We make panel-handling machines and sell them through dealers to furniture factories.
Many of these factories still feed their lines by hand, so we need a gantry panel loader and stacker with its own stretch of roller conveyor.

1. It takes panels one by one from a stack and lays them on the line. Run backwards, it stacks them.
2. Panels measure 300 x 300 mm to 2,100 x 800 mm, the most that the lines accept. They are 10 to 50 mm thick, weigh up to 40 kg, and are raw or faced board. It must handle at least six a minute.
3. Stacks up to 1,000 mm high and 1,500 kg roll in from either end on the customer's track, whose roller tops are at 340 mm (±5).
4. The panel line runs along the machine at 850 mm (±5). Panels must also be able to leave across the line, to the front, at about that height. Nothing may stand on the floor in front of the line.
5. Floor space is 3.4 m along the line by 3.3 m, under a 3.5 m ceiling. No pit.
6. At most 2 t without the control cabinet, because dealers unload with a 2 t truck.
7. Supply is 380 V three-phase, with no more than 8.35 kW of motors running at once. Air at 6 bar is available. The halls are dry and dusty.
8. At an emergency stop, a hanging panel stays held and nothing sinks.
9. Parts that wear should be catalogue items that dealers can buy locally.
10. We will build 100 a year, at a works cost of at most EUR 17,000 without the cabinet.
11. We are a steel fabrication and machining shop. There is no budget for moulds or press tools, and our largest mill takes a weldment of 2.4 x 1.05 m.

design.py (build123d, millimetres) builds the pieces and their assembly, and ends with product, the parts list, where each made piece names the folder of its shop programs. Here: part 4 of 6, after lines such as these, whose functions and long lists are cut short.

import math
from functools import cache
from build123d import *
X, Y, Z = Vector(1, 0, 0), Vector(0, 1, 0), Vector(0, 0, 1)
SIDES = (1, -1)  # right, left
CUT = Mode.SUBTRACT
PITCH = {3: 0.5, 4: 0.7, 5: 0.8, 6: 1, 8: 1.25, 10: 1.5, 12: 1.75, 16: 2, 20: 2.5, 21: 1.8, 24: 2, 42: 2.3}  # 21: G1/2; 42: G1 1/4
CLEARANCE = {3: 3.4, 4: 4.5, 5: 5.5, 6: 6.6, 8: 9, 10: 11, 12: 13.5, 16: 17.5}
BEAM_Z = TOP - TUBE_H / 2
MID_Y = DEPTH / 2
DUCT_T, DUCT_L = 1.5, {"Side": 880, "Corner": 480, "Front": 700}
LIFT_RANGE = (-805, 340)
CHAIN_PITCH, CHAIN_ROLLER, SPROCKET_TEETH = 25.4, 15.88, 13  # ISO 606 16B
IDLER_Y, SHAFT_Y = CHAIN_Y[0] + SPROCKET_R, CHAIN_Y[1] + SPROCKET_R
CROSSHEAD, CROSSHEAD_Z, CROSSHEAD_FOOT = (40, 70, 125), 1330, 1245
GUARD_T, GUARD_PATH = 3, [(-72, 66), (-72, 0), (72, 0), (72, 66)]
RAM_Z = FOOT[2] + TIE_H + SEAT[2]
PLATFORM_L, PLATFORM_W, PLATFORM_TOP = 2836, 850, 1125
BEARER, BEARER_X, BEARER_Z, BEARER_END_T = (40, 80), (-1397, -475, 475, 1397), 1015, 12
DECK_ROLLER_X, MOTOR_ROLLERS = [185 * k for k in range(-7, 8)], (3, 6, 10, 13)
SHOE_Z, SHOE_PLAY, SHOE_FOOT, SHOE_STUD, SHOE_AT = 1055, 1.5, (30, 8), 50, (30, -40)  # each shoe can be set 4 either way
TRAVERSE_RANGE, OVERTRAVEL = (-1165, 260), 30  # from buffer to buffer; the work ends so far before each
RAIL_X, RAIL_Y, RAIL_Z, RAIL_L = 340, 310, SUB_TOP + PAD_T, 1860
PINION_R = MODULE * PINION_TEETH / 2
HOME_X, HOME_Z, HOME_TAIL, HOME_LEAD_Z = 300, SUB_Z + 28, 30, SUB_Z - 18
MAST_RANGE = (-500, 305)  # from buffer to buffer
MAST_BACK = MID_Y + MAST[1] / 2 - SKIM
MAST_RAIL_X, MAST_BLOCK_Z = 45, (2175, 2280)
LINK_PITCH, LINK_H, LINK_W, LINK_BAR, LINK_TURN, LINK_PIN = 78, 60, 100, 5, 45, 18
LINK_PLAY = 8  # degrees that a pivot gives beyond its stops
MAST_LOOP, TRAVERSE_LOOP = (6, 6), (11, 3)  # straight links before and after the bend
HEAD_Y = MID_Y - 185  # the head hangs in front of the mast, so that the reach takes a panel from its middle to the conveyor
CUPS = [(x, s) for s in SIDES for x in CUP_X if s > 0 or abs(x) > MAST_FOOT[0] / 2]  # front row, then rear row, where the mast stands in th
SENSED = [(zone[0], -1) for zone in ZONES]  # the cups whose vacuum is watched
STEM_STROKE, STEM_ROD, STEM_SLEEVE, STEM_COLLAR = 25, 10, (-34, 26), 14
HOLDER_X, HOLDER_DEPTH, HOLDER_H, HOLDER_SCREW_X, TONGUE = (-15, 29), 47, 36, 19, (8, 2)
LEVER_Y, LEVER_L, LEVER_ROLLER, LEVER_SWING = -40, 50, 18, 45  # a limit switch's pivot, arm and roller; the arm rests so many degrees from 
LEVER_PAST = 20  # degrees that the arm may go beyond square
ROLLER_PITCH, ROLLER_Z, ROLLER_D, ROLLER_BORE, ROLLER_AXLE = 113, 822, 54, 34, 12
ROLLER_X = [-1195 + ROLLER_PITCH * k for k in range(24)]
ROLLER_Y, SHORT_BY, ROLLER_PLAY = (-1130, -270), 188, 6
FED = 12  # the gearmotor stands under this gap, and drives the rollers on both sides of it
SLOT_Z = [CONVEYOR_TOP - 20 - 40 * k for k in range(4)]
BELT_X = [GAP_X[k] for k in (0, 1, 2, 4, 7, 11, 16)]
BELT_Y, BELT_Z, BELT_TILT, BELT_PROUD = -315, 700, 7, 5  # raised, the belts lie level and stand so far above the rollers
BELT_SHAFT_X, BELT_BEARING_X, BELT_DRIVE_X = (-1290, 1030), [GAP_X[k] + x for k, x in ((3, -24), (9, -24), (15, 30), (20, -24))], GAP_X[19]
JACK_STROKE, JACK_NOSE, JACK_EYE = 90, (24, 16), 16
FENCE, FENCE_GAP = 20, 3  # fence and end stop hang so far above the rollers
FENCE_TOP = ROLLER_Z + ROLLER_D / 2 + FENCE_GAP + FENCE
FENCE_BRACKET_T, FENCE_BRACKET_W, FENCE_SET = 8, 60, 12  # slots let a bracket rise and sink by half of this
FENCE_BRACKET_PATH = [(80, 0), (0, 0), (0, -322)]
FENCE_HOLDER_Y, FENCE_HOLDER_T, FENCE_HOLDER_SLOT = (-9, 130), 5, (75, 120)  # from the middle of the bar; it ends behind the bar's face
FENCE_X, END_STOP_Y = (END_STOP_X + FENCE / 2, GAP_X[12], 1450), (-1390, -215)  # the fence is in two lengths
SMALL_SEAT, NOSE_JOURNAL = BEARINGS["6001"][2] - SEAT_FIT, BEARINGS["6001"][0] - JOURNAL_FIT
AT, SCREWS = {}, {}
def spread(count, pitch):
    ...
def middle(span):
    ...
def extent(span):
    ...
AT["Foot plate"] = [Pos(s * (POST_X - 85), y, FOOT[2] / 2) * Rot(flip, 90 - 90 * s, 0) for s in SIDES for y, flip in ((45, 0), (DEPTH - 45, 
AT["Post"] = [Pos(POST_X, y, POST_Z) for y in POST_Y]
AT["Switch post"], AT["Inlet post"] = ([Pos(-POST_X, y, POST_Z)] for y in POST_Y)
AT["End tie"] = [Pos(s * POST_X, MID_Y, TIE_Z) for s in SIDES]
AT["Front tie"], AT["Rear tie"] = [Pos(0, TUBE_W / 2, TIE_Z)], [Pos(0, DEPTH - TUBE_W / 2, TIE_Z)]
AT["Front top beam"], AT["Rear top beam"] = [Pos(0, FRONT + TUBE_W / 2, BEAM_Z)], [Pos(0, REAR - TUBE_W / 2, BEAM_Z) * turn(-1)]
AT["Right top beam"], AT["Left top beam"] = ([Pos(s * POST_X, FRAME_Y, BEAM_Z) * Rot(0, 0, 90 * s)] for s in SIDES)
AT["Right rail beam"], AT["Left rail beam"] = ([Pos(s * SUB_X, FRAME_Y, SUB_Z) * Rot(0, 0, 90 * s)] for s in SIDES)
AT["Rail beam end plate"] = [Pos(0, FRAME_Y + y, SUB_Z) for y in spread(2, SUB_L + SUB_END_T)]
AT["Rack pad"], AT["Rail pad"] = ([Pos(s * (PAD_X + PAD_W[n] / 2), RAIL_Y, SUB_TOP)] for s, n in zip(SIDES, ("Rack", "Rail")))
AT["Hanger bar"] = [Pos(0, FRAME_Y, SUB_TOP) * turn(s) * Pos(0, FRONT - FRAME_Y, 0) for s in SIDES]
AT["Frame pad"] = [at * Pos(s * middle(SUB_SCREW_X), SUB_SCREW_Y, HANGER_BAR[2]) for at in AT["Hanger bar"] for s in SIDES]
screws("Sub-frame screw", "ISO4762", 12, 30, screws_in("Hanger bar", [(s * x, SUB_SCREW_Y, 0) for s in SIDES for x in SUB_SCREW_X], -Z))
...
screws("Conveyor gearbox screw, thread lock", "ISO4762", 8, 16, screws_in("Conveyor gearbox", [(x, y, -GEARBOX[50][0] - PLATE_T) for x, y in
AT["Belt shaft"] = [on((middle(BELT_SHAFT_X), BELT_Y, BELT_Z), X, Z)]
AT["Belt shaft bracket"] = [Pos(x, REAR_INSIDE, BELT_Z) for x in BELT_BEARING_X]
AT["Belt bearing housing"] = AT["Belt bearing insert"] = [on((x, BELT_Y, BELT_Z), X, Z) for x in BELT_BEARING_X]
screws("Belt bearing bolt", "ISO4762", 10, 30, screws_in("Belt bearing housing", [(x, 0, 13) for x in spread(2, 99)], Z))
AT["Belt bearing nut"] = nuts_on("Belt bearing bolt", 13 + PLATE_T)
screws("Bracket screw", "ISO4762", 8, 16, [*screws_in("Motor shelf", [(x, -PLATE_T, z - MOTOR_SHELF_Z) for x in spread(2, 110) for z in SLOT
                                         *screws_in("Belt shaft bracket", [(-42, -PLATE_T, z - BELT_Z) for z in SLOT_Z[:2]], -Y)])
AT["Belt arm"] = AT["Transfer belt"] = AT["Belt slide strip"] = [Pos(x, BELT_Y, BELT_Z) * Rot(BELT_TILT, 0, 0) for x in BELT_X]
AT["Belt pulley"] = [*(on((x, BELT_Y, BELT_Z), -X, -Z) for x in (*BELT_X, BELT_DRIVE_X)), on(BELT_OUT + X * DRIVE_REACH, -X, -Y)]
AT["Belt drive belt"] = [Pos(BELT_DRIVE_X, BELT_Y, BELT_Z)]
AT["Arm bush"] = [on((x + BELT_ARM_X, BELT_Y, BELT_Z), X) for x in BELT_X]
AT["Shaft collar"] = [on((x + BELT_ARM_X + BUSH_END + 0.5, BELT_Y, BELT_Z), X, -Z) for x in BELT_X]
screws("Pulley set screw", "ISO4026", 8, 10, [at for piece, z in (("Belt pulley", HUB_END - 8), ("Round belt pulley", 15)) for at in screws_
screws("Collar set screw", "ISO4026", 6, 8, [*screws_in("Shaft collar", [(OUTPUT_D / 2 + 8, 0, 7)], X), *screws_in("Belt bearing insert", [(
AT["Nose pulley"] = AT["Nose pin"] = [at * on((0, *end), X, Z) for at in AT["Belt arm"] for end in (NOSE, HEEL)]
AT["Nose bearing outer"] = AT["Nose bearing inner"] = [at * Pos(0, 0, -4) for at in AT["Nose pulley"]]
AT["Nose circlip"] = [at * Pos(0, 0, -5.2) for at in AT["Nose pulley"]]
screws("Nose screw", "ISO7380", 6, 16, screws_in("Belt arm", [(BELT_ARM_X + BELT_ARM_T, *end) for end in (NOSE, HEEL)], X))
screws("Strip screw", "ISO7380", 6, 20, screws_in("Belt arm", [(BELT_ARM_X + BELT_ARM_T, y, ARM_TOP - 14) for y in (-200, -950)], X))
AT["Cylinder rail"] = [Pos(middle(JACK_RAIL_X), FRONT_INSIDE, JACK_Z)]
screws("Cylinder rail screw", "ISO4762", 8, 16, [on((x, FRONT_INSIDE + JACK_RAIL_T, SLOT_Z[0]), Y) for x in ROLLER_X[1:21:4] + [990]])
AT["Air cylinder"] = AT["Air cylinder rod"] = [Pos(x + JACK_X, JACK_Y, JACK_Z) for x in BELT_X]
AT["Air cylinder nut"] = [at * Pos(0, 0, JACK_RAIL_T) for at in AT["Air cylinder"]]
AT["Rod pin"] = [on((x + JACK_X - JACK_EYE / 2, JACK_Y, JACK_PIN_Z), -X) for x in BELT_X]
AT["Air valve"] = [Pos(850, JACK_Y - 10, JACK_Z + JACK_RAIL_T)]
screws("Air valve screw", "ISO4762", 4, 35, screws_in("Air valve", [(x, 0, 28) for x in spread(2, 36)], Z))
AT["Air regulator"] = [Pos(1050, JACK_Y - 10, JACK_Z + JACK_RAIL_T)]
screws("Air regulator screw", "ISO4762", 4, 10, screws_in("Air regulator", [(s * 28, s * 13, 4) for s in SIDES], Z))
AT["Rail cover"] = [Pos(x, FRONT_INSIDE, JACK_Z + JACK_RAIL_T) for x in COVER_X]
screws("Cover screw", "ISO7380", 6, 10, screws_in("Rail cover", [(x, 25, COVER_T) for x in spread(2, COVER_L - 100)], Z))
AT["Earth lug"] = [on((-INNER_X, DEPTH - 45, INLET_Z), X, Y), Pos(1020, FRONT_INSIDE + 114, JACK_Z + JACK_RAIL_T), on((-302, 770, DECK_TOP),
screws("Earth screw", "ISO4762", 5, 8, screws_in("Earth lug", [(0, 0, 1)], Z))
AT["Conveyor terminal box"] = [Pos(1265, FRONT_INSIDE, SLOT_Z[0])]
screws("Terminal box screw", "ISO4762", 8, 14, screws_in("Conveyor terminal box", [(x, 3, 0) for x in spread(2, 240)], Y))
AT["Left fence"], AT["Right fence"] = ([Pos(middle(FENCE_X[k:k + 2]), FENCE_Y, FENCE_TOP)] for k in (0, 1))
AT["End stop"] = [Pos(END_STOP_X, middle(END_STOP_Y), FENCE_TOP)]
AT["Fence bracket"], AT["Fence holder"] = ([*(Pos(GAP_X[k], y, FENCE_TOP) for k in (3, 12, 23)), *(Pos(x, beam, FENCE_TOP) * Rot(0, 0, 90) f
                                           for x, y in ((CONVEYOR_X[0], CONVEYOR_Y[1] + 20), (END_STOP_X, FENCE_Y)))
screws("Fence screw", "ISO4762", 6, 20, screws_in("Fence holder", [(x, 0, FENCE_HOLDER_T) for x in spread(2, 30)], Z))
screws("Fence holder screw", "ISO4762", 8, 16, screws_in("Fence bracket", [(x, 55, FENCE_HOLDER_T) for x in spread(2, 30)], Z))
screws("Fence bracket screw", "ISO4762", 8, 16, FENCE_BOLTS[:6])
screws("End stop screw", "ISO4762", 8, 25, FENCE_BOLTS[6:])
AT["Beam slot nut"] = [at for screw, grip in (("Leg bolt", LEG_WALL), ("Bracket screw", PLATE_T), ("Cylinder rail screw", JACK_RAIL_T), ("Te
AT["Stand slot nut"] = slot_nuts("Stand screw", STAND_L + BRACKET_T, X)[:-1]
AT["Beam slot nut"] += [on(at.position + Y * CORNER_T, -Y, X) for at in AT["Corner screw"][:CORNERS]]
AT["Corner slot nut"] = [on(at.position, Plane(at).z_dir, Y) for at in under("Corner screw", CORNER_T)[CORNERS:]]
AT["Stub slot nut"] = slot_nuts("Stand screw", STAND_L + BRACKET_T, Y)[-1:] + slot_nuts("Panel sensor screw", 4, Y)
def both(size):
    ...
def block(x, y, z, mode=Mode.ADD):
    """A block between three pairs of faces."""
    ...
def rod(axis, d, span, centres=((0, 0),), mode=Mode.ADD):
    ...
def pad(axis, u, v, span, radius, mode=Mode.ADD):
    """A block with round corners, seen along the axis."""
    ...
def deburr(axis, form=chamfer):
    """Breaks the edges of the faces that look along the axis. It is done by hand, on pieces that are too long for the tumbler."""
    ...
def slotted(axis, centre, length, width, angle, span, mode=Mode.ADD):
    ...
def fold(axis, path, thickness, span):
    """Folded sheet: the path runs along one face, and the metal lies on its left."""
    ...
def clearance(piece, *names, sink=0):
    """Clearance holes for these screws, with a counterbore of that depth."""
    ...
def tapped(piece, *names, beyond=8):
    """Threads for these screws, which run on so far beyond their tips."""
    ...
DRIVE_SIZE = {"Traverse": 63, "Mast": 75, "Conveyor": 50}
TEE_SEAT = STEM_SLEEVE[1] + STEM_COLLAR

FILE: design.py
def make_air_valve():
    """Raises all belt arms together; with a coil at each end, it stays put without current."""
    with BuildPart() as valve:
        block(both(66), both(30), (0, 28))
        for s in SIDES:
            pad("X", both(26), (1, 29), (s * 33, s * 85), 4)
        clearance("Air valve", "Air valve screw")
    return valve.part


def make_conveyor_terminal_box():
    """Gathers the conveyor's cables."""
    with BuildPart() as box:
        pad("Y", (-200, -20), both(300), (0, 110), 6)
        pad("Y", (-198.5, -21.5), both(297), (1.5, 108.5), 4.5, CUT)
        for s in SIDES:
            pad("Y", (-30, 14), (s * 120 - 15, s * 120 + 15), (0, 3), 4)
        rod("Y", 9, (-4, 0), [(-188, x) for x in spread(3, 135)])
        clearance("Conveyor terminal box", "Terminal box screw")
    return box.part


def fence_bar(name, k):
    with BuildPart() as fence:
        block(both(extent(FENCE_X[k:k + 2])), both(FENCE), (-FENCE, 0))
        tapped(name, "Fence screw")
    return fence.part


def make_left_fence():
    return fence_bar("Left fence", 0)


def make_right_fence():
    return fence_bar("Right fence", 1)


def make_end_stop():
    with BuildPart() as stop:
        block(both(FENCE), both(extent(END_STOP_Y)), (-FENCE, 0))
        tapped("End stop", "Fence screw")
    return stop.part


def make_fence_bracket():
    with BuildPart() as bracket:
        fold("X", FENCE_BRACKET_PATH, FENCE_BRACKET_T, both(FENCE_BRACKET_W))
        deburr("X")
        for z in SLOT_Z[:2]:
            slotted("Y", (z - FENCE_TOP, 0), CLEARANCE[8] + FENCE_SET, CLEARANCE[8], 0, (0, FENCE_BRACKET_T), CUT)
        tapped("Fence bracket", "Fence holder screw")
    return bracket.part


def make_fence_holder():
    """Its slots let the bar be squared to the head."""
    with BuildPart() as holder:
        pad("Z", both(FENCE_BRACKET_W), FENCE_HOLDER_Y, (0, FENCE_HOLDER_T), 3)
        for x in spread(2, 30):
            slotted("Z", (x, middle(FENCE_HOLDER_SLOT)), extent(FENCE_HOLDER_SLOT), CLEARANCE[8], 90, (0, FENCE_HOLDER_T), CUT)
        clearance("Fence holder", "Fence screw")
    return holder.part


# ================================================================ the list of pieces
def every(*pieces):
    return [f"{piece}-{k + 1}" for piece in pieces for k in range(len(AT[piece]))]


def some(piece, *numbers):
    return [f"{piece}-{k}" for k in numbers]


def place_of(copy):
    piece, _, number = copy.rpartition("-")
    return AT[piece][int(number) - 1]


def made(material, finish, *names):
    return {name: {"folder": name.lower().replace(" ", "_").replace("-", "_"), "material": material, "finish": finish} for name in names}


def bores(shape, d):
    """Both ends of each hole of that diameter."""
    found = []
    for face in shape.faces().filter_by(GeomType.CYLINDER):
        axis = face.axis_of_rotation
        if face.radius and abs(2 * face.radius - d) < 0.01 and face.is_circular_concave:
            along = [(Vector(v) - axis.position).dot(axis.direction) for v in face.vertices()]
            found.append([list(axis.position + axis.direction * a) for a in (min(along), max(along))])
    return found


def bought(what, material, finish, grams, female=(), male=()):
    """Pieces of one unit, with the grams of each; female: sizes of tapped holes; male: (d, pitch, from z, to z) of a stud."""
    pieces = {name: {"bought": what, "material": material, "finish": finish, "grams": g} for name, g in grams.items()}
    for name, piece in pieces.items():
        threads = [{"male": False, "d": d, "pitch": PITCH[d], "from": a, "to": b} for d in female for a, b in bores(SHAPES[name], d)]
        threads += [{"male": True, "d": d, "pitch": pitch, "from": [0, 0, a], "to": [0, 0, b]} for d, pitch, a, b in male]
        if threads:
            piece["threads"] = threads
    return pieces


def gearmotor(axis, what, colours, grams, tapped_sizes):
    case, motor, rotor, wheel = grams
    return {**bought(what, "aluminium", colours[0], {f"{axis} gearbox": case}, tapped_sizes), **bought(what, "aluminium", colours[-1], {f"{axis} motor": motor}),
            **bought(what, "steel", "steel", {f"{axis} rotor": rotor, f"{axis} worm wheel": wheel})}


STEEL, ALUMINIUM, PROFILE, TURNING = "mild steel S235", "aluminium 6061-T6", "aluminium 6063-T6", "free-cutting steel 11SMnPb30"
WHITE, GREEN, GREY, ZINC, BLACK = "#eef1f3 paint", "#6fdc3c paint", "#3f4148 paint", "zinc steel", "black plastic"
FRAME = ["Foot plate", "Post", "Switch post", "Inlet post", "End tie", "Front tie", "Rear tie", "Front top beam", "Rear top beam", "Right top beam", "Left top beam",
         "Frame pad", "Landing block", "Bearing doubler", "Idler pad", "Shaft hanger", "Anchor lug", "Cylinder seat"]
SUB_FRAME = ["Right rail beam", "Left rail beam", "Rail beam end plate", "Hanger bar", "Rack pad", "Rail pad", "Stop block", "Switch lug"]
CARRIAGE = ["Carriage deck", "Right apron", "Left apron", "Pedestal cheek", "Pedestal top", "Carriage wall", "Carriage gusset", "Loop bracket", "Draw lug", "Jack lug"]
MAST_WELDMENT = ["Mast tube", "Mast neck", "Mast cap", "Mast joint plate", "Mast foot", "Mast stop", "Mast flag", "Loop spacer"]
DUCTS, DUCT_LIDS = [f"{name} duct" for name in DUCT_L], [f"{name} duct lid" for name in DUCT_L]
PLATFORM = ["Platform front member", "Platform rear member", "Bearer", "Bearer end", "Chain lug", "Shoe carrier", "Roller strip"]

# The screws that are named so have a short grip and need their thread lock; the set screws and all screws on the carriage, mast, head and blower get it too
SCREW_FINISH = {**dict.fromkeys(("Leg foot bolt", "Axle screw", "Stand screw", "Fence screw", "Fence holder screw", "Nose screw", "Strip screw", "Lid screw", "Side bar screw", "Dog screw"), {"finish": ZINC}), "Levelling bolt": {"finish": "blackened steel"}}

def list_of_pieces():
    rod_end = CROSSHEAD_FOOT - GUARD_T - RAM_Z
    mast_drive = "worm gearbox size 75, 10:1, with brake motor 1.5 kW 380 V 1400 rpm, brake 16 N m"
    roller = "conveyor roller 54 with PVC sleeve and two-groove head, axle 12 with M6 ends, made to length"
    return {
        **made(STEEL, WHITE, *FRAME, *SUB_FRAME, *CARRIAGE, *MAST_WELDMENT, *PLATFORM, "Blower shelf", *DUCTS, *DUCT_LIDS, "Chain tray", "Crosshead", "Crosshead guard", "Cylinder rail", "Rail cover", "Switch dog", "Gearbox riser"),
        **made(STEEL, GREEN, "Right side bar", "Left side bar", "Platform fence"),
        **made(STEEL, "#f2c230 paint", "Height flag"),
        **made(STEEL, GREY, "Conveyor leg", "Leg tie", "Leg foot", "Leg tongue"),
        **made(STEEL, ZINC, "Leg nut plate", "Roller bracket", "Fence bracket", "Fence holder", "Motor shelf", "Belt shaft bracket"),
        **made("steel C45", "steel", "Cross shaft", "Belt shaft"),
        **made("steel C45", "blackened steel", "Idler stud", "Crosshead pin"),
        **made(TURNING, ZINC, "Nose pin"),
        **made(PROFILE, "#dfe3e4 aluminium", "Head spine", "Cup bar", "Conveyor beam", "Stub beam", "Roller stand"),
        **made(ALUMINIUM, "#dfe3e4 aluminium", "Head arm", "Switch plate", "Belt arm", "Belt pulley", "Nose pulley", "Round belt pulley"),
        **made("acetal (POM)", "white plastic", "Belt slide strip"),
        **made("acetal (POM)", "#6fdc3c plastic", "Fence lead-in"),
        **made(ALUMINIUM, "#1c1d20 aluminium", "Cup holder"),
        **made("phenolic laminate", "#cf7a3c plastic", "Left fence", "Right fence", "End stop"),
        **made("FR4", "green", "Head board"),
        **{name: {"bought": f"{standard} M{size}x{length}", **SCREW_FINISH.get(name, {})} for name, (standard, size, length) in SCREWS.items()},
        **bought("thick washer DIN 7349 10.5 x 25 x 4", "steel", ZINC, {"Mesh washer": 13}),
        **bought("large washer DIN 9021 6.4 x 18 x 1.6", "steel", ZINC, {"Lead-in washer": 3}),
        **{name: {"bought": "ISO4032 M16"} for name in ("Levelling nut", "Platform anchor nut", "Top anchor nut")},
        **{f"Nose bearing {ring}": {"bought": "BEARING 6001"} for ring in ("outer", "inner")},
        **{name: {"bought": f"ISO4032 M{size}"} for name, size in (("Height flag nut", 6), ("Tray nut", 6), ("Belt bearing nut", 10), ("Shoe nut", 10), ("Mesh nut", 10))},
        **bought("thrust screw M10 x 50 with PA6 sliding foot 30", "steel", "white plastic", {"Guide shoe": 36}, male=[(10, 1.5, -SHOE_FOOT[1], -SHOE_FOOT[1] - SHOE_STUD)]),
        **bought("heavy conveyor roller 76 x 730, 300 kg, axle 20 with flats 14", "steel", ZINC, {"Platform roller tube": 4400, "Platform roller axle": 1850}),
        **bought("motor roller 76 x 730, 300 kg, 380 V 40 W, 10 m/min, with brake", "steel", ZINC, {"Motor roller tube": 4400, "Motor roller axle": 4100}),
        **bought(roller, "steel", "#d9d7d2 plastic", {"Roller tube": 1840, "Grooved roller tube": 1840, "Short roller tube": 1420}),
        **bought(roller, "steel", "#cfc592 zinc steel", {"Roller bearing cup": 70, "Roller grooved cup": 160}),
        **bought(roller, "steel", "steel", {"Roller axle": 780, "Short roller axle": 610}, [6]),
        **bought("steel rivet nut M8, knurled, flush head", "steel", ZINC, {"Side bar rivet nut": 6, "Shelf rivet nut": 6}, [8]),
        **bought("steel rivet nut M6, knurled, flush head", "steel", ZINC, {"Frame rivet nut": 4, "Fence rivet nut": 4}, [6]),
        **bought("shoulder screw ISO 7379 8 x 10, M6", "steel", "blackened steel", {"Rod pin": 12}, male=[(6, 1, 0, -11)]),
        **bought("slot 8 T-nut M8", "steel", ZINC, {"Spine nut": 12, "Beam slot nut": 12, "Corner slot nut": 12}, [8]),
        **bought("slot 8 T-nut M6", "steel", ZINC, {"Head slot nut": 9, "Stand slot nut": 9, "Stub slot nut": 9}, [6]),
        **bought("slotted spring pin ISO 8752 8 x 60", "spring steel", "blackened steel", {"Sprocket pin": 14}),
        **bought("parallel key DIN 6885 A 8x7x32", "steel", "steel", {"Pinion key": 13}),
        "Circlip": {"bought": "circlip DIN 471 25x1.2", "material": "spring steel", "finish": "blackened steel", "grams": 2, "flexible": True},
        "Nose circlip": {"bought": "circlip DIN 471 12x1", "material": "spring steel", "finish": "blackened steel", "grams": 0.5, "flexible": True},
        **gearmotor("Traverse", "worm gearbox size 63, 7.5:1, with brake motor 1.5 kW 380 V 2800 rpm, brake 10 N m", [WHITE, "#22307e paint"], (4200, 13500, 5000, 2300), [5]),
        **gearmotor("Mast", mast_drive, ["#2d5cae paint"], (5950, 17000, 6500, 3300), [5, 10]),
        **bought(mast_drive, "aluminium", WHITE, {"Worm end plate": 50}),
        **gearmotor("Conveyor", "worm gearbox size 50, 10:1, with motor 0.55 kW 380 V 1400 rpm", ["#262838 paint"], (2300, 5500, 2500, 1700), [8]),
        **bought("incremental encoder 1024 lines 24 V on bell flange", "aluminium", "aluminium", {"Encoder": 450}),
        **bought("sealing cap 58 for a worm gearbox", "rubber NBR", "#55585a rubber", {"Worm cover": 25}),
        **bought("rubber grommet 14 x 10", "rubber", "black rubber", {"Cable bush": 2}),
        **bought("profile rail size 25 with blocks HGH25CA", "steel", "blackened steel", {"Traverse rail": 5950}),
        **bought("profile rail size 25 with blocks HGH25CA", "steel", "steel", {"Traverse block": 510}, [6]),
        **bought("profile rail size 20 with blocks HGH20CA", "steel", "blackened steel", {"Mast rail": 2250}),
        **bought("profile rail size 20 with blocks HGH20CA", "steel", "steel", {"Mast block": 300}, [5]),
        **bought("hardened rack module 2, 24 x 24 x 1560", "steel", "blackened steel", {"Traverse rack": 6300}),
        **bought("hardened rack module 2, 24 x 24 x 910", "steel", "blackened steel", {"Mast rack": 3700}),
        **bought("spur gear module 2, 40 teeth, 20 wide, steel C45, with hub, bored to 25 with keyway 8 and set screw M6", "steel", "steel", {"Traverse pinion": 970}, [6]),
        **bought("spur gear module 2, 40 teeth, 20 wide, steel C45, with hub, bored to 28 with keyway 8 and set screw M6", "steel", "steel", {"Mast pinion": 935}, [6]),
        **bought("cellular polyurethane crane buffer 80 x 80 M12, 700 J", "rubber", "black rubber", {"Traverse buffer": 400}, male=[(12, 1.75, 0, -25)]),
        **bought("rubber buffer 40 x 30 M8", "rubber", "black rubber", {"Mast buffer": 65}, male=[(8, 1.25, 0, -12)]),
        **bought("inductive proximity switch M12 24 V, range 4, with lock nut", "brass", "nickel", {"Home switch": 45, "End switch": 45, "Slow switch": 30}, male=[(12, 1, 0, -HOME_TAIL)]),
        **bought("roller lever limit switch 24 V 5 A", "zinc", "#4d6f90 paint", {"Limit switch": 115}),
        **bought("roller lever limit switch 24 V 5 A", "steel", "steel", {"Switch lever": 35}),
        **bought("photoelectric distance sensor 24 V, 100 to 600 mm", "zinc", "#4d6f90 paint", {"Height sensor": 115}),
        **bought("through-beam photoelectric sensor 24 V", "ABS", "#8d9196 plastic", {"Beam sensor": 50}),
        **bought("diffuse photoelectric sensor 24 V", "ABS", BLACK, {"Panel sensor": 40, "Stack sensor": 35}),
        **bought("cable chain 50 x 80, pitch 78, radius 94", "PA6", "#25282a plastic", {"Mast cable chain link": 120, "Traverse cable chain link": 120}),
        **bought("cable chain 50 x 80, pitch 78, radius 94", "PA6", "#e8dc6a plastic", {"Mast cable chain pin": 3, "Traverse cable chain pin": 3}),
        **bought("strain relief clip for the cable chain", "rubber NBR", "black rubber", {"Mast cable clamp": 35, "Traverse cable clamp": 30}),
        **bought("adhesive cable clip 14", "PA6", BLACK, {"Cable clip": 3}),
        **bought("adhesive cable saddle with tie", "PA6", BLACK, {"Cable saddle": 10}),
        **bought("ring terminal M5 for 6 mm2", "copper", "zinc steel", {"Earth lug": 3}),
        **bought("connector box with three modular inlets: 12 poles 40 A 500 V, 20 poles 16 A 500 V, 42 poles 10 A", "aluminium", "grey paint", {"Inlet socket": 1500}),
        **bought("side-channel blower 2 kW 380 V, 22 kPa vacuum", "aluminium", "#bdbba8 paint", {"Blower": 24000}, [42]),
        **bought("vacuum relief valve G1 1/4", "brass", "brass", {"Relief valve": 900}, male=[(42, 2.3, 0, -18)]),
        **bought("square flange bearing unit, bore 40, M12 at 102", "cast iron", "black paint", {"Shaft bearing housing": 1300}),
        **bought("square flange bearing unit, bore 40, M12 at 102", "steel", "steel", {"Shaft bearing insert": 600}, [8]),
        **bought("oval flange bearing unit, bore 25, M10 at 99", "cast iron", "grey paint", {"Belt bearing housing": 420}),
        **bought("oval flange bearing unit, bore 25, M10 at 99", "steel", "steel", {"Belt bearing insert": 200}, [6]),
        **bought("sprocket 16B, 13 teeth, hardened, bore 40, cross-drilled", "steel", "blackened steel", {"Sprocket": 1150}),
        **bought("idler sprocket 16B, 13 teeth, with double-row ball bearing, bore 25", "steel", "blackened steel", {"Idler sprocket": 850, "Idler bearing": 170}),
        **bought("roller chain ISO 606 16B-1, 60 kN, 141 links", "steel", "blackened steel", {"Front lift chain": 1750}),
        **bought("roller chain ISO 606 16B-1, 60 kN, 105 links", "steel", "blackened steel", {"Rear lift chain": 1750}),
        **bought("chain anchor bolt 16B M16 x 125", "steel", "blackened steel", {"Platform anchor": 280}, male=[(16, 2, -22, -125)]),
        **bought("chain anchor bolt 16B M16 x 240", "steel", "blackened steel", {"Top anchor": 460}, male=[(16, 2, -22, -240)]),
        **bought("hydraulic cylinder, bore 63, rod 35, stroke 575, 160 bar, with hose-burst valve", "steel", "#202124 paint", {"Lift cylinder": 14000}),
        **bought("hydraulic cylinder, bore 63, rod 35, stroke 575, 160 bar, with hose-burst valve", "steel", "chrome", {"Lift cylinder rod": 5800}, male=[(20, 2.5, rod_end, rod_end + 33)]),
        **bought("oil tank 30 L with gear pump 7.7 L/min", "steel", "#d5d5d2 paint", {"Power pack tank": 42000}, [8, 10]),
        **bought("flange motor 2.2 kW 380 V 1400 rpm", "steel", "#202124 paint", {"Power pack motor": 24000}),
        **bought("lift valve block: relief 120 bar, check valve, throttle, lowering solenoid 24 V 28 W, gauge", "steel", "#202124 paint", {"Power pack valves": 8000}),
        **bought("vacuum level compensator M16, stroke 25, with inner spring", "steel", "#8a8c90 steel", {"Sprung stem": 55}, male=[(16, 2, HOLDER_H / 2, STEM_SLEEVE[0])]),
        **bought("vacuum level compensator M16, stroke 25, with inner spring", "steel", "#8a8c90 steel", {"Stem rod": 85}, [10]),
        **bought("push-in tee M10 for 12 mm tube, self-closing", "PA6", BLACK, {"Tube tee": 20}, male=[(10, 1.5, TEE_SEAT, TEE_SEAT - 10)]),
        **bought("push-in tee M10 for 12 mm tube, self-closing, with 4 mm sensing port", "PA6", BLACK, {"Sensing tee": 24}, male=[(10, 1.5, TEE_SEAT, TEE_SEAT - 10)]),
        **bought("push-in plug 12", "PA6", BLACK, {"Tee plug": 2}),
        **bought("push-in branch G1/2 to 4 x 12", "PA6", BLACK, {"Tube branch": 60}, male=[(21, PITCH[21], 0, -10)]),
        **bought("flat suction cup 80 mm", "silicone", "#d8d6da rubber", {"Suction cup": 25}),
        **bought("direct-acting vacuum solenoid valve 3/2 G1/2, normally open, 24 V 13 W", "brass", "brass", {"Vacuum valve": 900}, [21]),
        **bought("direct-acting vacuum solenoid valve 3/2 G1/2, normally open, 24 V 13 W", "steel", "#b9bcbd paint", {"Vacuum valve coil": 350}),
        **bought("vacuum filter with non-return valve, one inlet and two outlets", "ABS", "#39406a plastic", {"Vacuum filter": 150}),
        **bought("vacuum switch 24 V, 0 to -100 kPa, push-in port 4", "ABS", BLACK, {"Vacuum switch": 45}),
        **bought("ABS enclosure 155 x 130 x 90 with cable glands", "ABS", "#dededa plastic", {"Junction box": 280}, [3, 4]),
        **bought("ABS enclosure 155 x 130 x 90 with cable glands", "ABS", "#dededa plastic", {"Junction box lid": 110}),
        **bought("steel terminal box 300 x 180 x 110 with terminals", "steel", WHITE, {"Conveyor terminal box": 2900}),
        **bought("die-cast corner bracket 40 x 40", "aluminium", "aluminium", {"Corner bracket": 45}),
        **bought("profile end cap 30 x 30", "PA6", BLACK, {"Bar end cap": 4}),
        **bought("profile end cap 40 x 160", "PA6", BLACK, {"Beam end cap": 30}),
        # The belts are named by their free length: the round ones run stretched by 10%, the transfer belts by 5%. All are welded or spliced in place
        **bought("round polyurethane belt 6 x 337", "TPU", "#1f6b4a rubber", {"Round belt": 11}),
        **bought("round polyurethane belt 6 x 337", "TPU", "black rubber", {"Short roller belt": 11}),
        **bought("round polyurethane belt 6 x 608", "TPU", "#1f6b4a rubber", {"Roller drive belt": 21}),
        **bought("flat polyurethane belt 16 x 3 x 2343", "TPU", "#dba3b8 rubber", {"Transfer belt": 135}),
        **bought("flat polyurethane belt with polyester cord 16 x 3 x 486", "TPU", "black rubber", {"Belt drive belt": 30}),
        **bought("oil-filled flanged bush ISO 2795 25 x 30 x 32", "sintered bronze", "#a8814f brass", {"Arm bush": 50}),
        **bought("shaft collar DIN 705 25", "steel", ZINC, {"Shaft collar": 85}, [6]),
        **bought("air cylinder, bore 32, stroke 90, 6 bar", "stainless steel", "#9a978c steel", {"Air cylinder": 420}, male=[(24, 2, 0, JACK_NOSE[1])]),
        **bought("nose nut M24 x 2", "steel", ZINC, {"Air cylinder nut": 25}, [24]),
        **bought("air cylinder, bore 32, stroke 90, 6 bar", "steel", "chrome", {"Air cylinder rod": 260}, [6]),
        **bought("air solenoid valve 5/2 G1/4 with two coils, without spring return, with exhaust throttles, 24 V 3 W", "aluminium", "aluminium", {"Air valve": 300}),
        **bought("air filter and regulator G1/4 with gauge and coupling, 6 bar", "aluminium", "aluminium", {"Air regulator": 300}),
    }


# ================================================================ bodies and joints
BODIES, JOINTS, LOOPS, COUPLES, STOPS, JOINS = {"frame": []}, [], [], [], [], []


def joint(name, kind, parent, at, axis, members, **more):
    BODIES[name] = members
    JOINTS.append({"name": name, "type": kind, "on": parent, "moves": name, "at": list(at), "axis": list(axis), **more})


def couple(follows, drive, between, **how):
    COUPLES.append({"follows": follows, "drive": drive, "between": between, **how})


def join(kind, ones, others):
    """Pair by pair; the shorter list repeats."""
    JOINS.extend([ones[k % len(ones)], others[k % len(others)], kind] for k in range(max(len(ones), len(others))))

def worm_drive(name, axis, number, parent, ratio, members):
    """A gearmotor's output, and its rotor that follows."""
    wheel, rotor, at = f"{axis} worm wheel-{number}", f"{axis} rotor-{number}", AT[f"{axis} gearbox"][number - 1]
    joint(name, "hinge", parent, at.position, Plane(at).x_dir, [wheel, *members])
    joint(f"{name} rotor", "hinge", parent, (at * Pos(0, 0, DRIVE_SIZE[axis])).position, Plane(at).y_dir, [rotor])
    couple(f"{name} rotor", name, [rotor, wheel], ratio=ratio, unit=True)


def link_bodies(axis, straights, first, last, fixed, moving):
    """Links first to last pass through the bend; those before and after them stay straight."""
    links = AT[f"{axis} cable chain link"]
    parent = fixed
    for k in range(len(links)):
        members = [f"{axis} cable chain link-{k + 1}", *some(f"{axis} cable chain pin", 2 * k + 1, 2 * k + 2) * (k < len(links) - 1)]
        bent = LINK_TURN * (straights[0] <= k <= straights[0] + 3)
        if first <= k <= last:
            joint(f"{axis.lower()} chain link {k}", "hinge", parent, links[k].position, Plane(links[k]).y_dir, members, range=[-bent - LINK_PLAY * (k == last), LINK_TURN + LINK_PLAY - bent], limp=True)
            parent = f"{axis.lower()} chain link {k}"
        else:
            BODIES[fixed if k < first else moving] += members
    LOOPS.append({"between": [parent, moving], "at": list(links[last + 1].position), "axis": list(Plane(links[last + 1]).y_dir)})
    for end, numbers in ((fixed, (1, 2)), (moving, (3, 4))):
        BODIES[end] += some(f"{axis} cable chain screw", *numbers) + some(f"{axis} cable clamp", numbers[1] // 2)
    join("clamp", every(f"{axis} cable clamp"), some(f"{axis} cable chain link", 1, len(links)))
    join("press", every(f"{axis} cable chain pin"), [link for link in every(f"{axis} cable chain link")[:-1] for s in SIDES])


HEAD = ["Head spine", "Head arm", "Cup bar", "Bar end cap", "Spine screw", "Arm screw", "Bar screw", "Cup holder", "Sprung stem", "Tube branch", "Height sensor", "Holder screw", "Vacuum valve", "Vacuum valve coil", "Vacuum filter", "Vacuum switch",
        "Valve screw", "Switch plate", "Switch plate screw", "Junction box", "Junction box lid", "Head board", "Box screw", "Board screw", "Lid screw", "Spine nut", "Head slot nut"]
joint("traverse", "slide", "frame", (0, MID_Y, RAIL_Z), Y, every(*CARRIAGE, "Switch dog", "Dog screw", "Traverse block", "Traverse block screw", "Traverse gearbox", "Traverse motor", "Traverse gearbox screw, thread lock", "Encoder", "Encoder screw", "Worm cover", "Worm end plate",
      "Gearbox riser", "Riser screw", "Mesh washer", "Mesh screw", "Mesh nut", "Slow switch", "Mast gearbox", "Mast motor", "Mast gearbox screw, thread lock", "Mast block", "Mast block screw", "Mast buffer") + ["Earth lug-3", "Earth screw-3"], range=list(TRAVERSE_RANGE))
joint("mast", "slide", "traverse", (0, MAST_BACK, middle(MAST_BLOCK_Z)), Z, every(*MAST_WELDMENT, *HEAD, "Mast rail", "Mast rail screw", "Mast rack", "Mast rack screw")
      + some("Limit switch", 1, 2) + some("Switch screw", 1, 2, 3, 4, 9, 10) + some("Cable bush", 3, 4), range=list(MAST_RANGE), after={"platform": -400})
TEES = dict(zip([cup for cup in CUPS if cup not in SENSED] + SENSED, every("Tube tee", "Sensing tee")))
PLUGS, STEMS = dict(zip(PLUGGED, every("Tee plug"))), {cup: f"stem {k}" for k, cup in enumerate(CUPS, 1)}
for k, cup in enumerate(CUPS, 1):
    joint(STEMS[cup], "slide", "mast", AT["Stem rod"][k - 1].position, Z, [f"Stem rod-{k}", f"Suction cup-{k}", TEES[cup], *([PLUGS[cup]] if cup in PLUGS else [])], range=[0, STEM_STROKE])
    STOPS += [{"joint": STEMS[cup], "at": at, "between": [f"Stem rod-{k}", f"Sprung stem-{k}"]} for at in (0, STEM_STROKE)]
for k, (axis, parent, ratio) in enumerate((("Traverse", "traverse", 7.5), ("Mast", "traverse", 10)), 1):
    worm_drive(f"{axis.lower()} pinion", axis, 1, parent, ratio, [f"{axis} pinion-1", f"Pinion key-{k}", f"Pinion set screw-{k}"])
    couple(f"{axis.lower()} pinion", axis.lower(), [f"{axis} pinion-1", f"{axis} rack-1"], ratio=-math.degrees(1 / PINION_R))
BENDING = {"mast": (1, 13), "traverse": (2, 15)}  # first and last link that can move; the others never leave their straight runs and are fast
link_bodies("Mast", MAST_LOOP, *BENDING["mast"], "traverse", "mast")
link_bodies("Traverse", TRAVERSE_LOOP, *BENDING["traverse"], "frame", "traverse")

joint("platform", "slide", "frame", (0, MID_Y, PLATFORM_TOP), Z, every(*PLATFORM, "Guide shoe", "Shoe nut", "Bearer bolt, thread lock", "Platform roller axle", "Motor roller axle", "Platform fence", "Platform fence screw, thread lock", "Fence rivet nut",
      "Fence lead-in", "Lead-in washer", "Lead-in screw", "Stack sensor", "Stack sensor screw", "Front lift chain", "Rear lift chain", "Platform anchor", "Platform anchor nut"), range=list(LIFT_RANGE), after={"mast": MAST_RANGE[1]})
for kind in ("Platform", "Motor"):
    for k, at in enumerate(AT[f"{kind} roller tube"], 1):
        joint(f"{kind.lower()} roller {k}", "hinge", "platform", at.position, Y, [f"{kind} roller tube-{k}"])
joint("cross shaft", "hinge", "frame", (0, SHAFT_Y, BEAM_Z), X, every("Cross shaft", "Shaft bearing insert", "Shaft bearing set screw", "Sprocket", "Sprocket pin"))
CHAIN_TURN = 360 / (SPROCKET_TEETH * CHAIN_PITCH)  # degrees of a sprocket for each millimetre of chain
SPROCKET_TURNS = {"cross shaft": -CHAIN_TURN}  # for each millimetre of lift
for k, side in enumerate(("right", "left"), 1):
    idlers = (2 * k + 1, 2 * k + 2)
    joint(f"{side} cylinder", "slide", "frame", AT["Crosshead"][k - 1].position, Z, [f"{piece}-{k}" for piece in ("Lift cylinder rod", "Crosshead", "Crosshead guard", "Crosshead pin")] + some("Idler bearing", *idlers) + some("Circlip", *idlers))
    COUPLES.append({"follows": f"{side} cylinder", "drive": "platform", "ratio": -0.5, "cable": True})
    for number in (k, *idlers):
        joint(f"idler {number}", "hinge", "frame" if number == k else f"{side} cylinder", AT["Idler sprocket"][number - 1].position, X, [f"Idler sprocket-{number}"])
        SPROCKET_TURNS[f"idler {number}"] = -CHAIN_TURN if number == k else CHAIN_TURN / 2

FOLLOWERS = []
for k, (name, parent, dog) in enumerate((("mast down switch", "mast", "Switch dog-1"), ("mast up switch", "mast", "Switch dog-1"), ("platform switch", "frame", "Shoe carrier-2"),
                                         ("platform down switch", "frame", "Shoe carrier-4")), 1):
    at = AT["Switch lever"][k - 1] * Pos(0, 0, 20)
    joint(name, "hinge", parent, at.position, Plane(at).z_dir * LEVER_HAND[k - 1], [f"Switch lever-{k}"], range=[0, LEVER_SWING + LEVER_PAST])
    FOLLOWERS.append({"joint": name, "between": [f"Switch lever-{k}", dog], "toward": -1})

worm_drive("roller drive", "Conveyor", 1, "frame", 10, ["Round belt pulley-1", "Pulley set screw-10"])
worm_drive("belt drive", "Conveyor", 2, "frame", 10, ["Belt pulley-9", "Pulley set screw-9"])
ROLLERS, ROLLER_TUBES, ROLLER_AXLES = len(ROLLER_X), every("Roller tube", "Grooved roller tube", "Short roller tube"), every("Roller axle", "Short roller axle")
for k, (x, tube) in enumerate(zip(ROLLER_X, ROLLER_TUBES), 1):
    joint(f"roller {k}", "hinge", "frame", (x, ROLLER_Y[0], ROLLER_Z), Y, [tube, f"Roller bearing cup-{k}", f"Roller grooved cup-{k}"])
for n, k in enumerate((FED, FED + 1), 1):
    couple(f"roller {k}", "roller drive", [f"Roller grooved cup-{k}", "Round belt pulley-1"], belt=f"Roller drive belt-{n}")
for n, k in sorted(enumerate(LINKED, 1), key=lambda belt: abs(belt[1] - FED)):
    driven, driver = (k, k + 1) if k < FED else (k + 1, k)
    couple(f"roller {driven}", f"roller {driver}", some("Roller grooved cup", driven, driver), belt=f"Round belt-{n}")
couple(f"roller {ROLLERS}", f"roller {ROLLERS - 1}", [f"Roller grooved cup-{ROLLERS}", "Grooved roller tube-1"], belt="Short roller belt-1")
joint("belt shaft", "hinge", "frame", (0, BELT_Y, BELT_Z), X, every("Belt shaft", "Belt bearing insert", "Shaft collar", "Collar set screw") + every("Belt pulley")[:8] + every("Pulley set screw")[:8])
couple("belt shaft", "belt drive", some("Belt pulley", 8, 9), belt="Belt drive belt-1")
for k, x in enumerate(BELT_X, 1):
    arm, jack, ends = f"belt arm {k}", f"arm cylinder {k}", (2 * k - 1, 2 * k)
    joint(arm, "hinge", "frame", (x, BELT_Y, BELT_Z), -X, [f"{piece}-{k}" for piece in ("Belt arm", "Transfer belt", "Belt slide strip", "Arm bush")]
          + [copy for piece in ("Nose pin", "Nose circlip", "Nose bearing inner", "Nose screw", "Strip screw") for copy in some(piece, *ends)], range=[0, BELT_TILT])
    for n, end in zip(ends, ("nose", "heel")):
        joint(f"{end} pulley {k}", "hinge", arm, AT["Nose pulley"][n - 1].position, X, [f"Nose pulley-{n}", f"Nose bearing outer-{n}"])
        couple(f"{end} pulley {k}", "belt shaft", [f"Nose pulley-{n}", f"Belt pulley-{k}"], belt=f"Transfer belt-{k}")
    joint(jack, "slide", "frame", AT["Air cylinder"][k - 1].position, Z, [f"Air cylinder rod-{k}", f"Rod pin-{k}"])
    LOOPS.append({"between": [arm, jack], "type": "slot", "at": list(AT["Rod pin"][k - 1].position - X * 5), "axis": list(X), "along": list(Plane(AT["Belt arm"][0]).y_dir)})

for name, ends, pairs in (("traverse", TRAVERSE_RANGE, (["Right apron-1", "Traverse buffer-1"], ["Right apron-1", "Traverse buffer-3"])),
                          ("mast", MAST_RANGE, (["Mast cap-1", "Mast buffer-1"], ["Mast stop-1", "Mast buffer-2"])),
                          ("platform", LIFT_RANGE, (["Platform front member-1", "Landing block-1"], ["Crosshead guard-1", "Lift cylinder-1"]))):
    STOPS += [{"joint": name, "at": at, "between": pair} for at, pair in zip(ends, pairs)]

# The work, by the design's numbers:
# - A stack of up to 1170 comes in from one end while the platform stands on its landing blocks. The motor rollers (630 N against
#   440 N of rolling) stop its left edge at the stack sensor, and their brakes hold it. 1500 kg ask 85 bar and 4.3 kN of each chain.
# - An 800 panel is gripped at its middle, at traverse +165, and laid down 1300 further forward, 35 in front of the fence.
#   One under 560 wide is gripped along its middle by the rear row alone; the rear beam sensor sees every stack.
#   The axes move only while the switch of each zone that is on reads its cup's vacuum. The end stop squares a panel that is to be
#   stacked, and the rollers then take it back past the rear panel sensor and creep 50 on from its signal, which puts its edge under the first three cups.
# - The mast asks 1400 N to raise 40 kg at 3 m/s2, and its brake holds 4000 N. Over the last 110 at each end it creeps at 100 mm/s,
#   and stops within 7 of the 20 that its limit switches leave before the buffers.
# - The traverse asks 1060 N at 3.6 m/s2. From full speed it stops within 321 of the 330 after a home switch, with 20 ms of delay;
#   its work ends 30 before the buffers and the end switches cut it off at 15. A pair of buffers takes four times its 310 J.
# - Rollers and belts run at 24 m/min. Each drive belt passes 55 N, and its half of the rollers asks 43 N with a 40 kg panel on the ramp.
#   Raised, the belts lie level, 5 above the rollers under the whole panel. Fence and end stop hang 3 above the rollers.
DRIVES = [
    {"joint": "traverse", "by": ["Traverse motor-1", "Traverse rotor-1"], "rated": 830, "peak": 1660, "speed": 1450, "brake": True},
    {"joint": "mast", "by": ["Mast motor-1", "Mast rotor-1"], "rated": 2200, "peak": 4400, "speed": 580, "brake": True},
    {"joint": "platform", "by": ["Lift cylinder-1", "Lift cylinder rod-1"], "rated": 18000, "peak": 24000, "speed": 60, "brake": True},
    *({"joint": f"motor roller {k}", "by": [f"Motor roller axle-{k}", f"Motor roller tube-{k}"], "rated": 6, "peak": 12, "speed": 250, "brake": True} for k in range(1, len(MOTOR_ROLLERS) + 1)),
    {"joint": "roller drive", "by": ["Conveyor motor-1", "Conveyor rotor-1"], "rated": 30, "peak": 60, "speed": 840},
    {"joint": "belt drive", "by": ["Conveyor motor-2", "Conveyor rotor-2"], "rated": 30, "peak": 60, "speed": 840},
    *({"joint": f"belt arm {k}", "by": [f"Air cylinder-{k}", f"Air cylinder rod-{k}"], "rated": 280, "peak": 310, "speed": 20} for k in range(1, len(BELT_X) + 1)),
]

# ---------------------------------------------------------------- joins: MIG welds, press fits, glued clips
POSTS = ["Post-1", "Post-2", "Switch post-1", "Inlet post-1"]  # right front, right rear, left front, left rear
TOP_SIDES, TOP_ENDS = ["Right top beam-1", "Left top beam-1"], ["Front top beam-1", "Rear top beam-1"]
RAIL_BEAMS, END_PLATES, MEMBERS = ["Right rail beam-1", "Left rail beam-1"], every("Rail beam end plate"), every("Platform front member", "Platform rear member")
twice = lambda names: [name for name in names for s in SIDES]
for ones, others in ((POSTS, every("Foot plate")), (POSTS, twice(every("End tie"))), (POSTS, ["Front tie-1", "Rear tie-1"]), (POSTS, twice(TOP_SIDES)), (twice(TOP_SIDES), TOP_ENDS),
                     (twice(RAIL_BEAMS), END_PLATES), (END_PLATES, every("Hanger bar")), (twice(RAIL_BEAMS), every("Hanger bar")), (["Rack pad-1", "Rail pad-1"], RAIL_BEAMS), (every("Stop block"), RAIL_BEAMS),
                     (every("Switch lug"), RAIL_BEAMS[:1]), (every("Bearing doubler", "Idler pad"), TOP_SIDES), (every("Frame pad"), twice(TOP_ENDS)), (every("Landing block"), every("End tie")),
                     (every("Shaft hanger", "Anchor lug"), TOP_ENDS[1:]), (every("Anchor lug"), TOP_SIDES), (every("Anchor lug"), every("Shaft hanger")), (every("Cylinder seat"), ["Rear tie-1"]),
                     (every("Right apron", "Left apron", "Pedestal cheek", "Carriage wall", "Carriage gusset", "Loop bracket", "Draw lug"), ["Carriage deck-1"]), (every("Pedestal cheek", "Jack lug"), ["Pedestal top-1"]),
                     (["Pedestal top-1"], ["Right apron-1"]), (["Carriage gusset-1"], ["Carriage wall-1"]),
                     (every("Mast cap", "Mast joint plate", "Mast flag", "Loop spacer"), ["Mast tube-1"]), (every("Mast joint plate", "Mast foot", "Mast stop"), ["Mast neck-1"]),
                     (every("Bearer end"), every("Bearer")), (every("Chain lug", "Roller strip"), MEMBERS), (every("Shoe carrier"), twice(MEMBERS)),
                     (every("Conveyor leg"), every("Leg tie")), (every("Leg tongue"), every("Leg foot")), (every("Crosshead guard"), every("Crosshead"))):
    join("weld", ones, others)
for ones, others in ((every("Nose bearing outer"), every("Nose pulley")), (every("Arm bush"), every("Belt arm")),
                     (every("Sprocket pin"), every("Cross shaft")), (["Worm cover-1"], ["Mast gearbox-1"]), (every("Cable bush"), ["Switch post-1", "Switch post-1", "Mast tube-1", "Junction box-1"]),
                     (every("Suction cup"), every("Stem rod")), (every("Tee plug"), [TEES[cup] for cup in PLUGGED]),
                     (every("Bar end cap"), every("Cup bar")), (every("Beam end cap"), every("Conveyor beam"))):
    join("press", ones, others)
join("crimp", every("Side bar rivet nut"), twice(POSTS))
join("crimp", every("Shelf rivet nut"), twice(["Left top beam-1", "Rear top beam-1"]))
join("crimp", every("Frame rivet nut"), twice(["Left rail beam-1", "Left rail beam-1", "Inlet post-1", "Rear tie-1"]))
join("crimp", every("Fence rivet nut"), ["Platform rear member-1"])
join("rests", twice(every("Platform roller axle", "Motor roller axle")), every("Roller strip"))
join("glue", every("Cable clip"), ["Front top beam-1"] * 3 + ["Right top beam-1"] * 2 + ["Post-1"] + ["Right rail beam-1"] * 3 + ["Left top beam-1"] + ["Right side bar-1"] * 2 + ["Left side bar-1", "Right side bar-1"])
join("glue", every("Cable saddle"), ["Inlet post-1"])


def held(*rounds):
    """Round faces of a turned piece as (diameter, z, band)."""
    return {"features": [{"at": [d / 2, 0, z], "size": band} for d, z, band in rounds]}


# A pulley's bearing sits as in N7, and slides on its standing pin
TOLERANCES = {"Nose pulley": held((SMALL_SEAT, 0, "JS7")), "Nose pin": held((NOSE_JOURNAL, 0, "js7"))}


# ================================================================ order of assembly
def put(copies, way=Z, travel=None):
    """A step for copies that don't touch each other; way is where they come from, or several moves outward."""
    copies = every(copies) if copies in list(AT) else [copies] if isinstance(copies, str) else copies
    if isinstance(way, list):
        return [{"put": copies, "path": [list(move) for move in way]}]
    return [{"put": copies, "from": list(way), "travel": travel}] if travel else [{"put": copies}]


def along_own(copies, travel, axis=Z):
    """Each copy comes along an axis of its own; those that come the same way share a step."""
    ways = {}
    for copy in every(copies) if isinstance(copies, str) else copies:
        at = place_of(copy)
        ways.setdefault(tuple(round(v, 6) + 0 for v in (at * Pos(axis)).position - at.position), []).append(copy)
    return [step for way, group in ways.items() for step in put(group, way, travel)]


def drive_in(name, part=slice(None), clear=10):
    return along_own(every(name)[part], SCREWS[name][2] + clear)


def aside(name, steps, way=Z, travel=None):
    """A group that is built aside, and then put in."""
    return [{"group": name, "steps": steps}, *put(f"@{name}", way, travel)]


def laid_on(copies, how="wound"):
    return [{"put": [copy], "in_place": how} for copy in copies]


def slide_in(nuts, way, travel):
    return put(nuts, way, travel)


def unit(number, *pieces):
    return [f"{piece}-{number}" for piece in pieces]


def drive_unit(axis, number=1):
    return unit(number, *(f"{axis} {part}" for part in ("gearbox", "motor", "rotor", "worm wheel")))


def chain_steps(axis):
    steps = put(f"{axis} cable chain link-1")
    for k in range(2, len(AT[f"{axis} cable chain link"]) + 1):
        steps += along_own([f"{axis} cable chain link-{k}"], 70, X) + along_own(some(f"{axis} cable chain pin", 2 * k - 3, 2 * k - 2), 15)
    return steps + along_own(f"{axis} cable clamp", 60, -Z)


def frame_steps():
    return [*put("Foot plate"), *put(POSTS, Z, 100), *put("Front tie", Z, 200), *put("Rear tie", Z, 200), *put("End tie", Z, 200), *put(every("Cylinder seat", "Landing block"), Z, 150),
            *put(TOP_SIDES, Z, 100), *put("Bearing doubler", Y, 350), *along_own("Idler pad", 30), *put("Front top beam", -Y, 120), *put("Rear top beam", Y, 120), *put("Frame pad", -Z, 30),
            *put("Anchor lug", Z, 200), *put("Shaft hanger", Z, 200), *along_own(every("Side bar rivet nut", "Shelf rivet nut") + every("Frame rivet nut")[4:], 25), *put("Levelling nut", Z, 30), *drive_in("Levelling bolt")]


def sub_frame_steps():
    """Welded, milled and fitted with its guides on the bench, and then screwed under the top frame."""
    weldment = [*put(RAIL_BEAMS[0]), *put(END_PLATES[0], -Y, 120), *put(END_PLATES[1], Y, 120), *put(RAIL_BEAMS[1], -X, 120), *put(every("Rack pad", "Rail pad"), Z, 50), *put(every("Stop block", "Switch lug"), Z, 120), *put("Hanger bar", Z, 30)]
    guides = [*put("Traverse rail", Z, 60), *drive_in("Traverse rail screw"), *put("Traverse rack", Z, 60), *drive_in("Traverse rack screw"), *put(some("Traverse block", 1, 2), Y, 660), *put(some("Traverse block", 3, 4), Y, 415)]
    fittings = [*along_own(every("Frame rivet nut")[:4], 25), *along_own("Traverse buffer", 30), *along_own(every("Home switch", "End switch"), 40)]
    return [*aside("sub-frame", weldment + guides + fittings, -Z, 200), *drive_in("Sub-frame screw")]


def platform_steps():
    """Both members go in between the posts, and are joined there."""
    steps = []
    for k, (member, s) in enumerate(zip(MEMBERS, SIDES), 1):
        shoes = range(4 * k - 3, 4 * k + 1)
        side = [*put(member), *put(some("Chain lug", k, k + 2) + some("Shoe carrier", 2 * k - 1, 2 * k), Y * -s, 30), *put(f"Roller strip-{k}", Y * s, 30),
                *along_own(some("Guide shoe", *shoes), 52), *along_own(some("Shoe nut", *shoes), 30), *along_own("Fence rivet nut", 25) * (s < 0)]
        steps += aside(f"platform side {k}", side, [Y * s * 300, X * 3200])
    for k in range(1, len(BEARER_X) + 1):
        steps += aside(f"bearer {k}", [*put(f"Bearer-{k}"), *along_own(some("Bearer end", k, k + 4), 20, -Y)], -Z, 150)
    rollers = [step for kind in ("Platform", "Motor") for k in range(len(AT[f"{kind} roller tube"])) for step in put(unit(k + 1, f"{kind} roller tube", f"{kind} roller axle"), Z, 100)]
    return [*steps, *drive_in("Bearer bolt, thread lock", clear=60), *rollers, *put("Platform fence", Z, 120), *drive_in("Platform fence screw, thread lock"),
            *put(every("Fence lead-in", "Stack sensor"), Z, 70), *put("Lead-in washer", Z, 20), *drive_in("Lead-in screw"), *drive_in("Stack sensor screw")]


def lift_steps():
    shaft = put("Cross shaft")
    for k, way in ((1, X), (2, -X)):
        shaft += put(unit(k, "Shaft bearing housing", "Shaft bearing insert"), way, 250)
        for number in (2 * k, 2 * k - 1):
            shaft += put(f"Sprocket-{number}", way, 170) + put(f"Sprocket pin-{number}", Z, 80)
        shaft += put(unit(k + 2, "Shaft bearing housing", "Shaft bearing insert"), way, 60)
    steps = [*aside("cross shaft", shaft + drive_in("Shaft bearing set screw"), Z, 200), *drive_in("Shaft bearing bolt", clear=60),
             *along_own("Idler stud", 40), *drive_in("Idler stud screw")]
    fit_idler = lambda k: [*along_own(unit(k, "Idler sprocket", "Idler bearing"), 60), *along_own([f"Circlip-{k}"], 30, -X)]
    for k in range(1, 5):
        for name, way, travel in (("Platform anchor", Z, 130), ("Top anchor", -Z, 80)):
            steps += aside(f"{name.lower()} {k}", [*put(f"{name}-{k}"), *put(f"{name} nut-{k}", -way, 110)], way, travel) + put(f"{name} nut-{k + 4}", -way, 50)
    for k in (1, 2):
        crosshead = [*put(f"Crosshead-{k}"), *put(f"Crosshead guard-{k}", -Z, 80), *put(f"Crosshead pin-{k}", X, 140), *fit_idler(2 * k + 1), *fit_idler(2 * k + 2)]
        steps += [*fit_idler(k), *put(unit(k, "Lift cylinder", "Lift cylinder rod"), Y, 250), *drive_in("Cylinder bolt", slice(4 * k - 4, 4 * k), 100), *aside(f"crosshead {k}", crosshead, Z, 100)]
    pack = [*put("Power pack tank"), *put(every("Power pack motor", "Power pack valves"), Z, 50), *drive_in("Pump motor screw", clear=350), *drive_in("Valve block screw", clear=200)]
    return [*steps, *laid_on(every("Front lift chain", "Rear lift chain"), "threaded"), *aside("power pack", pack, Y, 300), *drive_in("Power pack bolt")]

def pinion_steps(axis, k, key_way):
    return [*put(f"Pinion key-{k}", key_way, 20), *along_own(f"{axis} pinion", 60, -Z), *drive_in("Pinion set screw", slice(k - 1, k))]


def encoder_steps(k):
    return [*along_own([f"Encoder-{k}"], 100), *drive_in("Encoder screw", slice(2 * k - 2, 2 * k), 100)]


def carriage_steps():
    weldment = [*put("Carriage deck"), *put("Carriage wall", Z, 50), *put("Carriage gusset", Z, 50), *put(every("Pedestal cheek", "Draw lug"), Z, 50), *put(every("Right apron", "Left apron"), -Y, 50), *put("Pedestal top", Z, 50),
                *put("Jack lug", Z, 30), *put("Loop bracket", -X, 50), *along_own("Mast buffer", 30), *along_own("Slow switch", 40)]
    drive = [*put(drive_unit("Traverse")), *put("Gearbox riser", -Z, 100), *drive_in("Traverse gearbox screw, thread lock"), *pinion_steps("Traverse", 1, -Y)]
    return [*aside("carriage", weldment, Z, 300), *drive_in("Traverse block screw"), *along_own(["Earth lug-3"], 20), *drive_in("Earth screw", slice(2, 3)),
            *aside("traverse drive", drive, Z, 200), *put(some("Mesh washer", 1, 2, 3), [Z * -6, X * 150, Z * -400, Y * -2200]), *put("Riser screw", [Z * -400, Y * -2200]),
            *put("Mesh nut-1", Z, 40), *put("Mesh screw-1", [X * -51, Y * 250, Z * 1200]), *encoder_steps(1)]


def mast_steps():
    mast = [*put("Mast tube"), *put("Mast cap", Z, 30), *put("Mast joint plate", -Z, 30), *put("Mast neck", -Z, 30), *put("Mast foot", -Z, 30), *put(every("Mast stop", "Mast flag"), Y, 30), *put("Loop spacer", -X, 30),
            *put("Mast rail", Y, 60), *drive_in("Mast rail screw"), *put("Mast rack", X, 40), *drive_in("Mast rack screw"), *put(some("Mast block", 3, 4), [Z * -600, Y * 100]), *put(some("Mast block", 1, 2), [Z * -435, Y * 100])]
    return [*aside("mast", mast, [Z * 60, Y * -300, Z * 1500]), *drive_in("Mast block screw"), *put("Switch dog", -Y, 50), *drive_in("Dog screw"),
            *aside("mast drive", put(drive_unit("Mast") + every("Worm end plate")) + pinion_steps("Mast", 2, Z) + encoder_steps(2) + along_own("Worm cover", 20), [Y * 10, Z * 600]),
            *put(some("Mesh washer", 4, 5, 6, 7), [Z * -20, Y * 300, X * 600, Z * 1200]), *drive_in("Mast gearbox screw, thread lock", clear=400), *put("Mesh nut-2", Y, 30), *drive_in("Mesh screw", slice(1, 2)),
            *aside("mast cable chain", chain_steps("Mast"), Z, 700), *(step for s, ends in ((1, (1, 2)), (-1, (3, 4))) for step in put(some("Mast cable chain screw", *ends), [X * s * 85, Y * 120, Z * 400])),
            *put("Chain tray", -X, 60), *drive_in("Tray screw"),
            *aside("traverse cable chain", chain_steps("Traverse"), -X, 200), *drive_in("Traverse cable chain screw"), *along_own("Tray nut", 15)]


def head_steps():
    nuts = every("Head slot nut")
    on_bars, on_spine = nuts[8:16 + len(CUPS)], nuts[:8] + nuts[16 + len(CUPS):]
    steps = [*put("Head spine"), *slide_in(on_spine + every("Spine nut"), X, 1900), *put("Head arm", -Z, 30), *drive_in("Arm screw")]
    for k, s in enumerate(SIDES, 1):
        mine = lambda copies: [copy for copy in copies if (HEAD_Y - place_of(copy).position.Y) * s > 0]
        stems = [step for n, (x, row) in enumerate(CUPS, 1) if row == s for step in put(unit(n, "Sprung stem", "Stem rod"), Z, 170)]
        steps += aside(f"cup bar {k}", [*put(f"Cup bar-{k}"), *slide_in(mine(on_bars), X, 2200), *along_own(some("Bar end cap", k, k + 2), 20), *along_own(mine(every("Cup holder")), 30, Y), *along_own(mine(every("Holder screw")), 65),
                       *stems, *put(mine(TEES.values()), Z, 30), *along_own(mine(PLUGS.values()), 20), *put(mine(every("Suction cup")), -Z, 30)], Z, 200)
    steps += [*drive_in("Bar screw"), *(step for k in (1, 2) for step in put(unit(k, "Vacuum valve", "Vacuum valve coil"), Z, 50)), *put(every("Vacuum filter", "Vacuum switch"), Z, 50), *drive_in("Valve screw"), *along_own("Tube branch", 20),
              *put("Switch plate", -X, 30), *drive_in("Switch plate screw")]
    over_front_tie = [X * 200, Z * 200, Y * -2200]
    return [*aside("suction head", steps, [Z * -60, Y * -1000]), *drive_in("Spine screw"), *put("Junction box", -Y, 50), *drive_in("Box screw"), *put("Cable bush-4", -Y, 80), *put("Head board", -Y, 80), *drive_in("Board screw"),
            *put("Junction box lid", -Y, 40), *drive_in("Lid screw"), *(step for k in range(1, 4) for step in put(unit(k, "Limit switch", "Switch lever"), -Y, 250)), *along_own("Height sensor", 40),
            *along_own(some("Cable bush", 1, 2, 3), 20), *drive_in("Switch screw", slice(6)), *drive_in("Switch screw", slice(8, None)),
            *put(unit(4, "Limit switch", "Switch lever"), over_front_tie), *put(some("Switch screw", 7, 8), over_front_tie)]


def fitting_steps():
    right, left = (put(f"{side} side bar") + along_own(some("Beam sensor", 2 * k - 1, 2 * k), 40) + drive_in("Beam sensor screw", slice(4 * k - 4, 4 * k)) for k, side in enumerate(("Right", "Left"), 1))
    right += along_own(some("Cable clip", 11, 12, 14), 30)
    left += along_own(some("Cable clip", 13), 30)
    return [*put("Blower shelf", Z, 50), *drive_in("Shelf screw"), *put("Blower", Z, 100), *drive_in("Blower screw"), *along_own("Relief valve", 40), *put(every(*DUCTS), Z, 50), *drive_in("Duct screw"),
            *put(every(*DUCT_LIDS), Z, 50), *drive_in("Duct lid screw"), *aside("right side bar", right, X, 60), *aside("left side bar", left + put("Height flag", X, 30) + drive_in("Height flag screw") + along_own("Height flag nut", 15), -X, 60),
            *drive_in("Side bar screw"), *along_own(every("Cable clip")[:10] + every("Cable saddle"), 30), *along_own("Inlet socket", 50), *drive_in("Inlet screw"), *along_own(["Earth lug-1"], 20), *drive_in("Earth screw", slice(1))]


def belt_arm_steps(k):
    steps, ends = [*put(f"Belt arm-{k}"), *put(f"Arm bush-{k}", -X, 20), *put(f"Belt slide strip-{k}", -X, 30)], slice(2 * k - 2, 2 * k)
    for n in (2 * k - 1, 2 * k):
        steps += aside(f"nose {n}", [*put(f"Nose pulley-{n}"), *put(unit(n, "Nose bearing outer", "Nose bearing inner"), -X, 30), *put(f"Nose pin-{n}", X, 30), *put(f"Nose circlip-{n}", -X, 20)], -X, 30)
    return [*steps, *drive_in("Strip screw", ends), *drive_in("Nose screw", ends)]


def belt_shaft_steps():
    """Everything slides onto the shaft from its left end, the rightmost first."""
    off = lambda x: x - BELT_SHAFT_X[0] + 60
    items = [(x, [*put(f"Shaft collar-{k}", -X, off(x)), *aside(f"belt arm {k}", belt_arm_steps(k), -X, off(x)), *put(f"Belt pulley-{k}", -X, off(x))]) for k, x in enumerate(BELT_X, 1)]
    items += [(x, [*put(unit(k, "Belt bearing housing", "Belt bearing insert"), -X, off(x)), *put(f"Belt shaft bracket-{k}", -X, off(x)), *drive_in("Belt bearing bolt", slice(2 * k - 2, 2 * k)),
                   *along_own(some("Belt bearing nut", 2 * k - 1, 2 * k), 20)]) for k, x in enumerate(BELT_BEARING_X, 1)]
    items += [(BELT_DRIVE_X, put("Belt pulley-8", -X, off(BELT_DRIVE_X)))]
    return [*put("Belt shaft"), *(step for x, steps in sorted(items, key=lambda item: -item[0]) for step in steps), *drive_in("Collar set screw"), *drive_in("Pulley set screw", slice(8))]
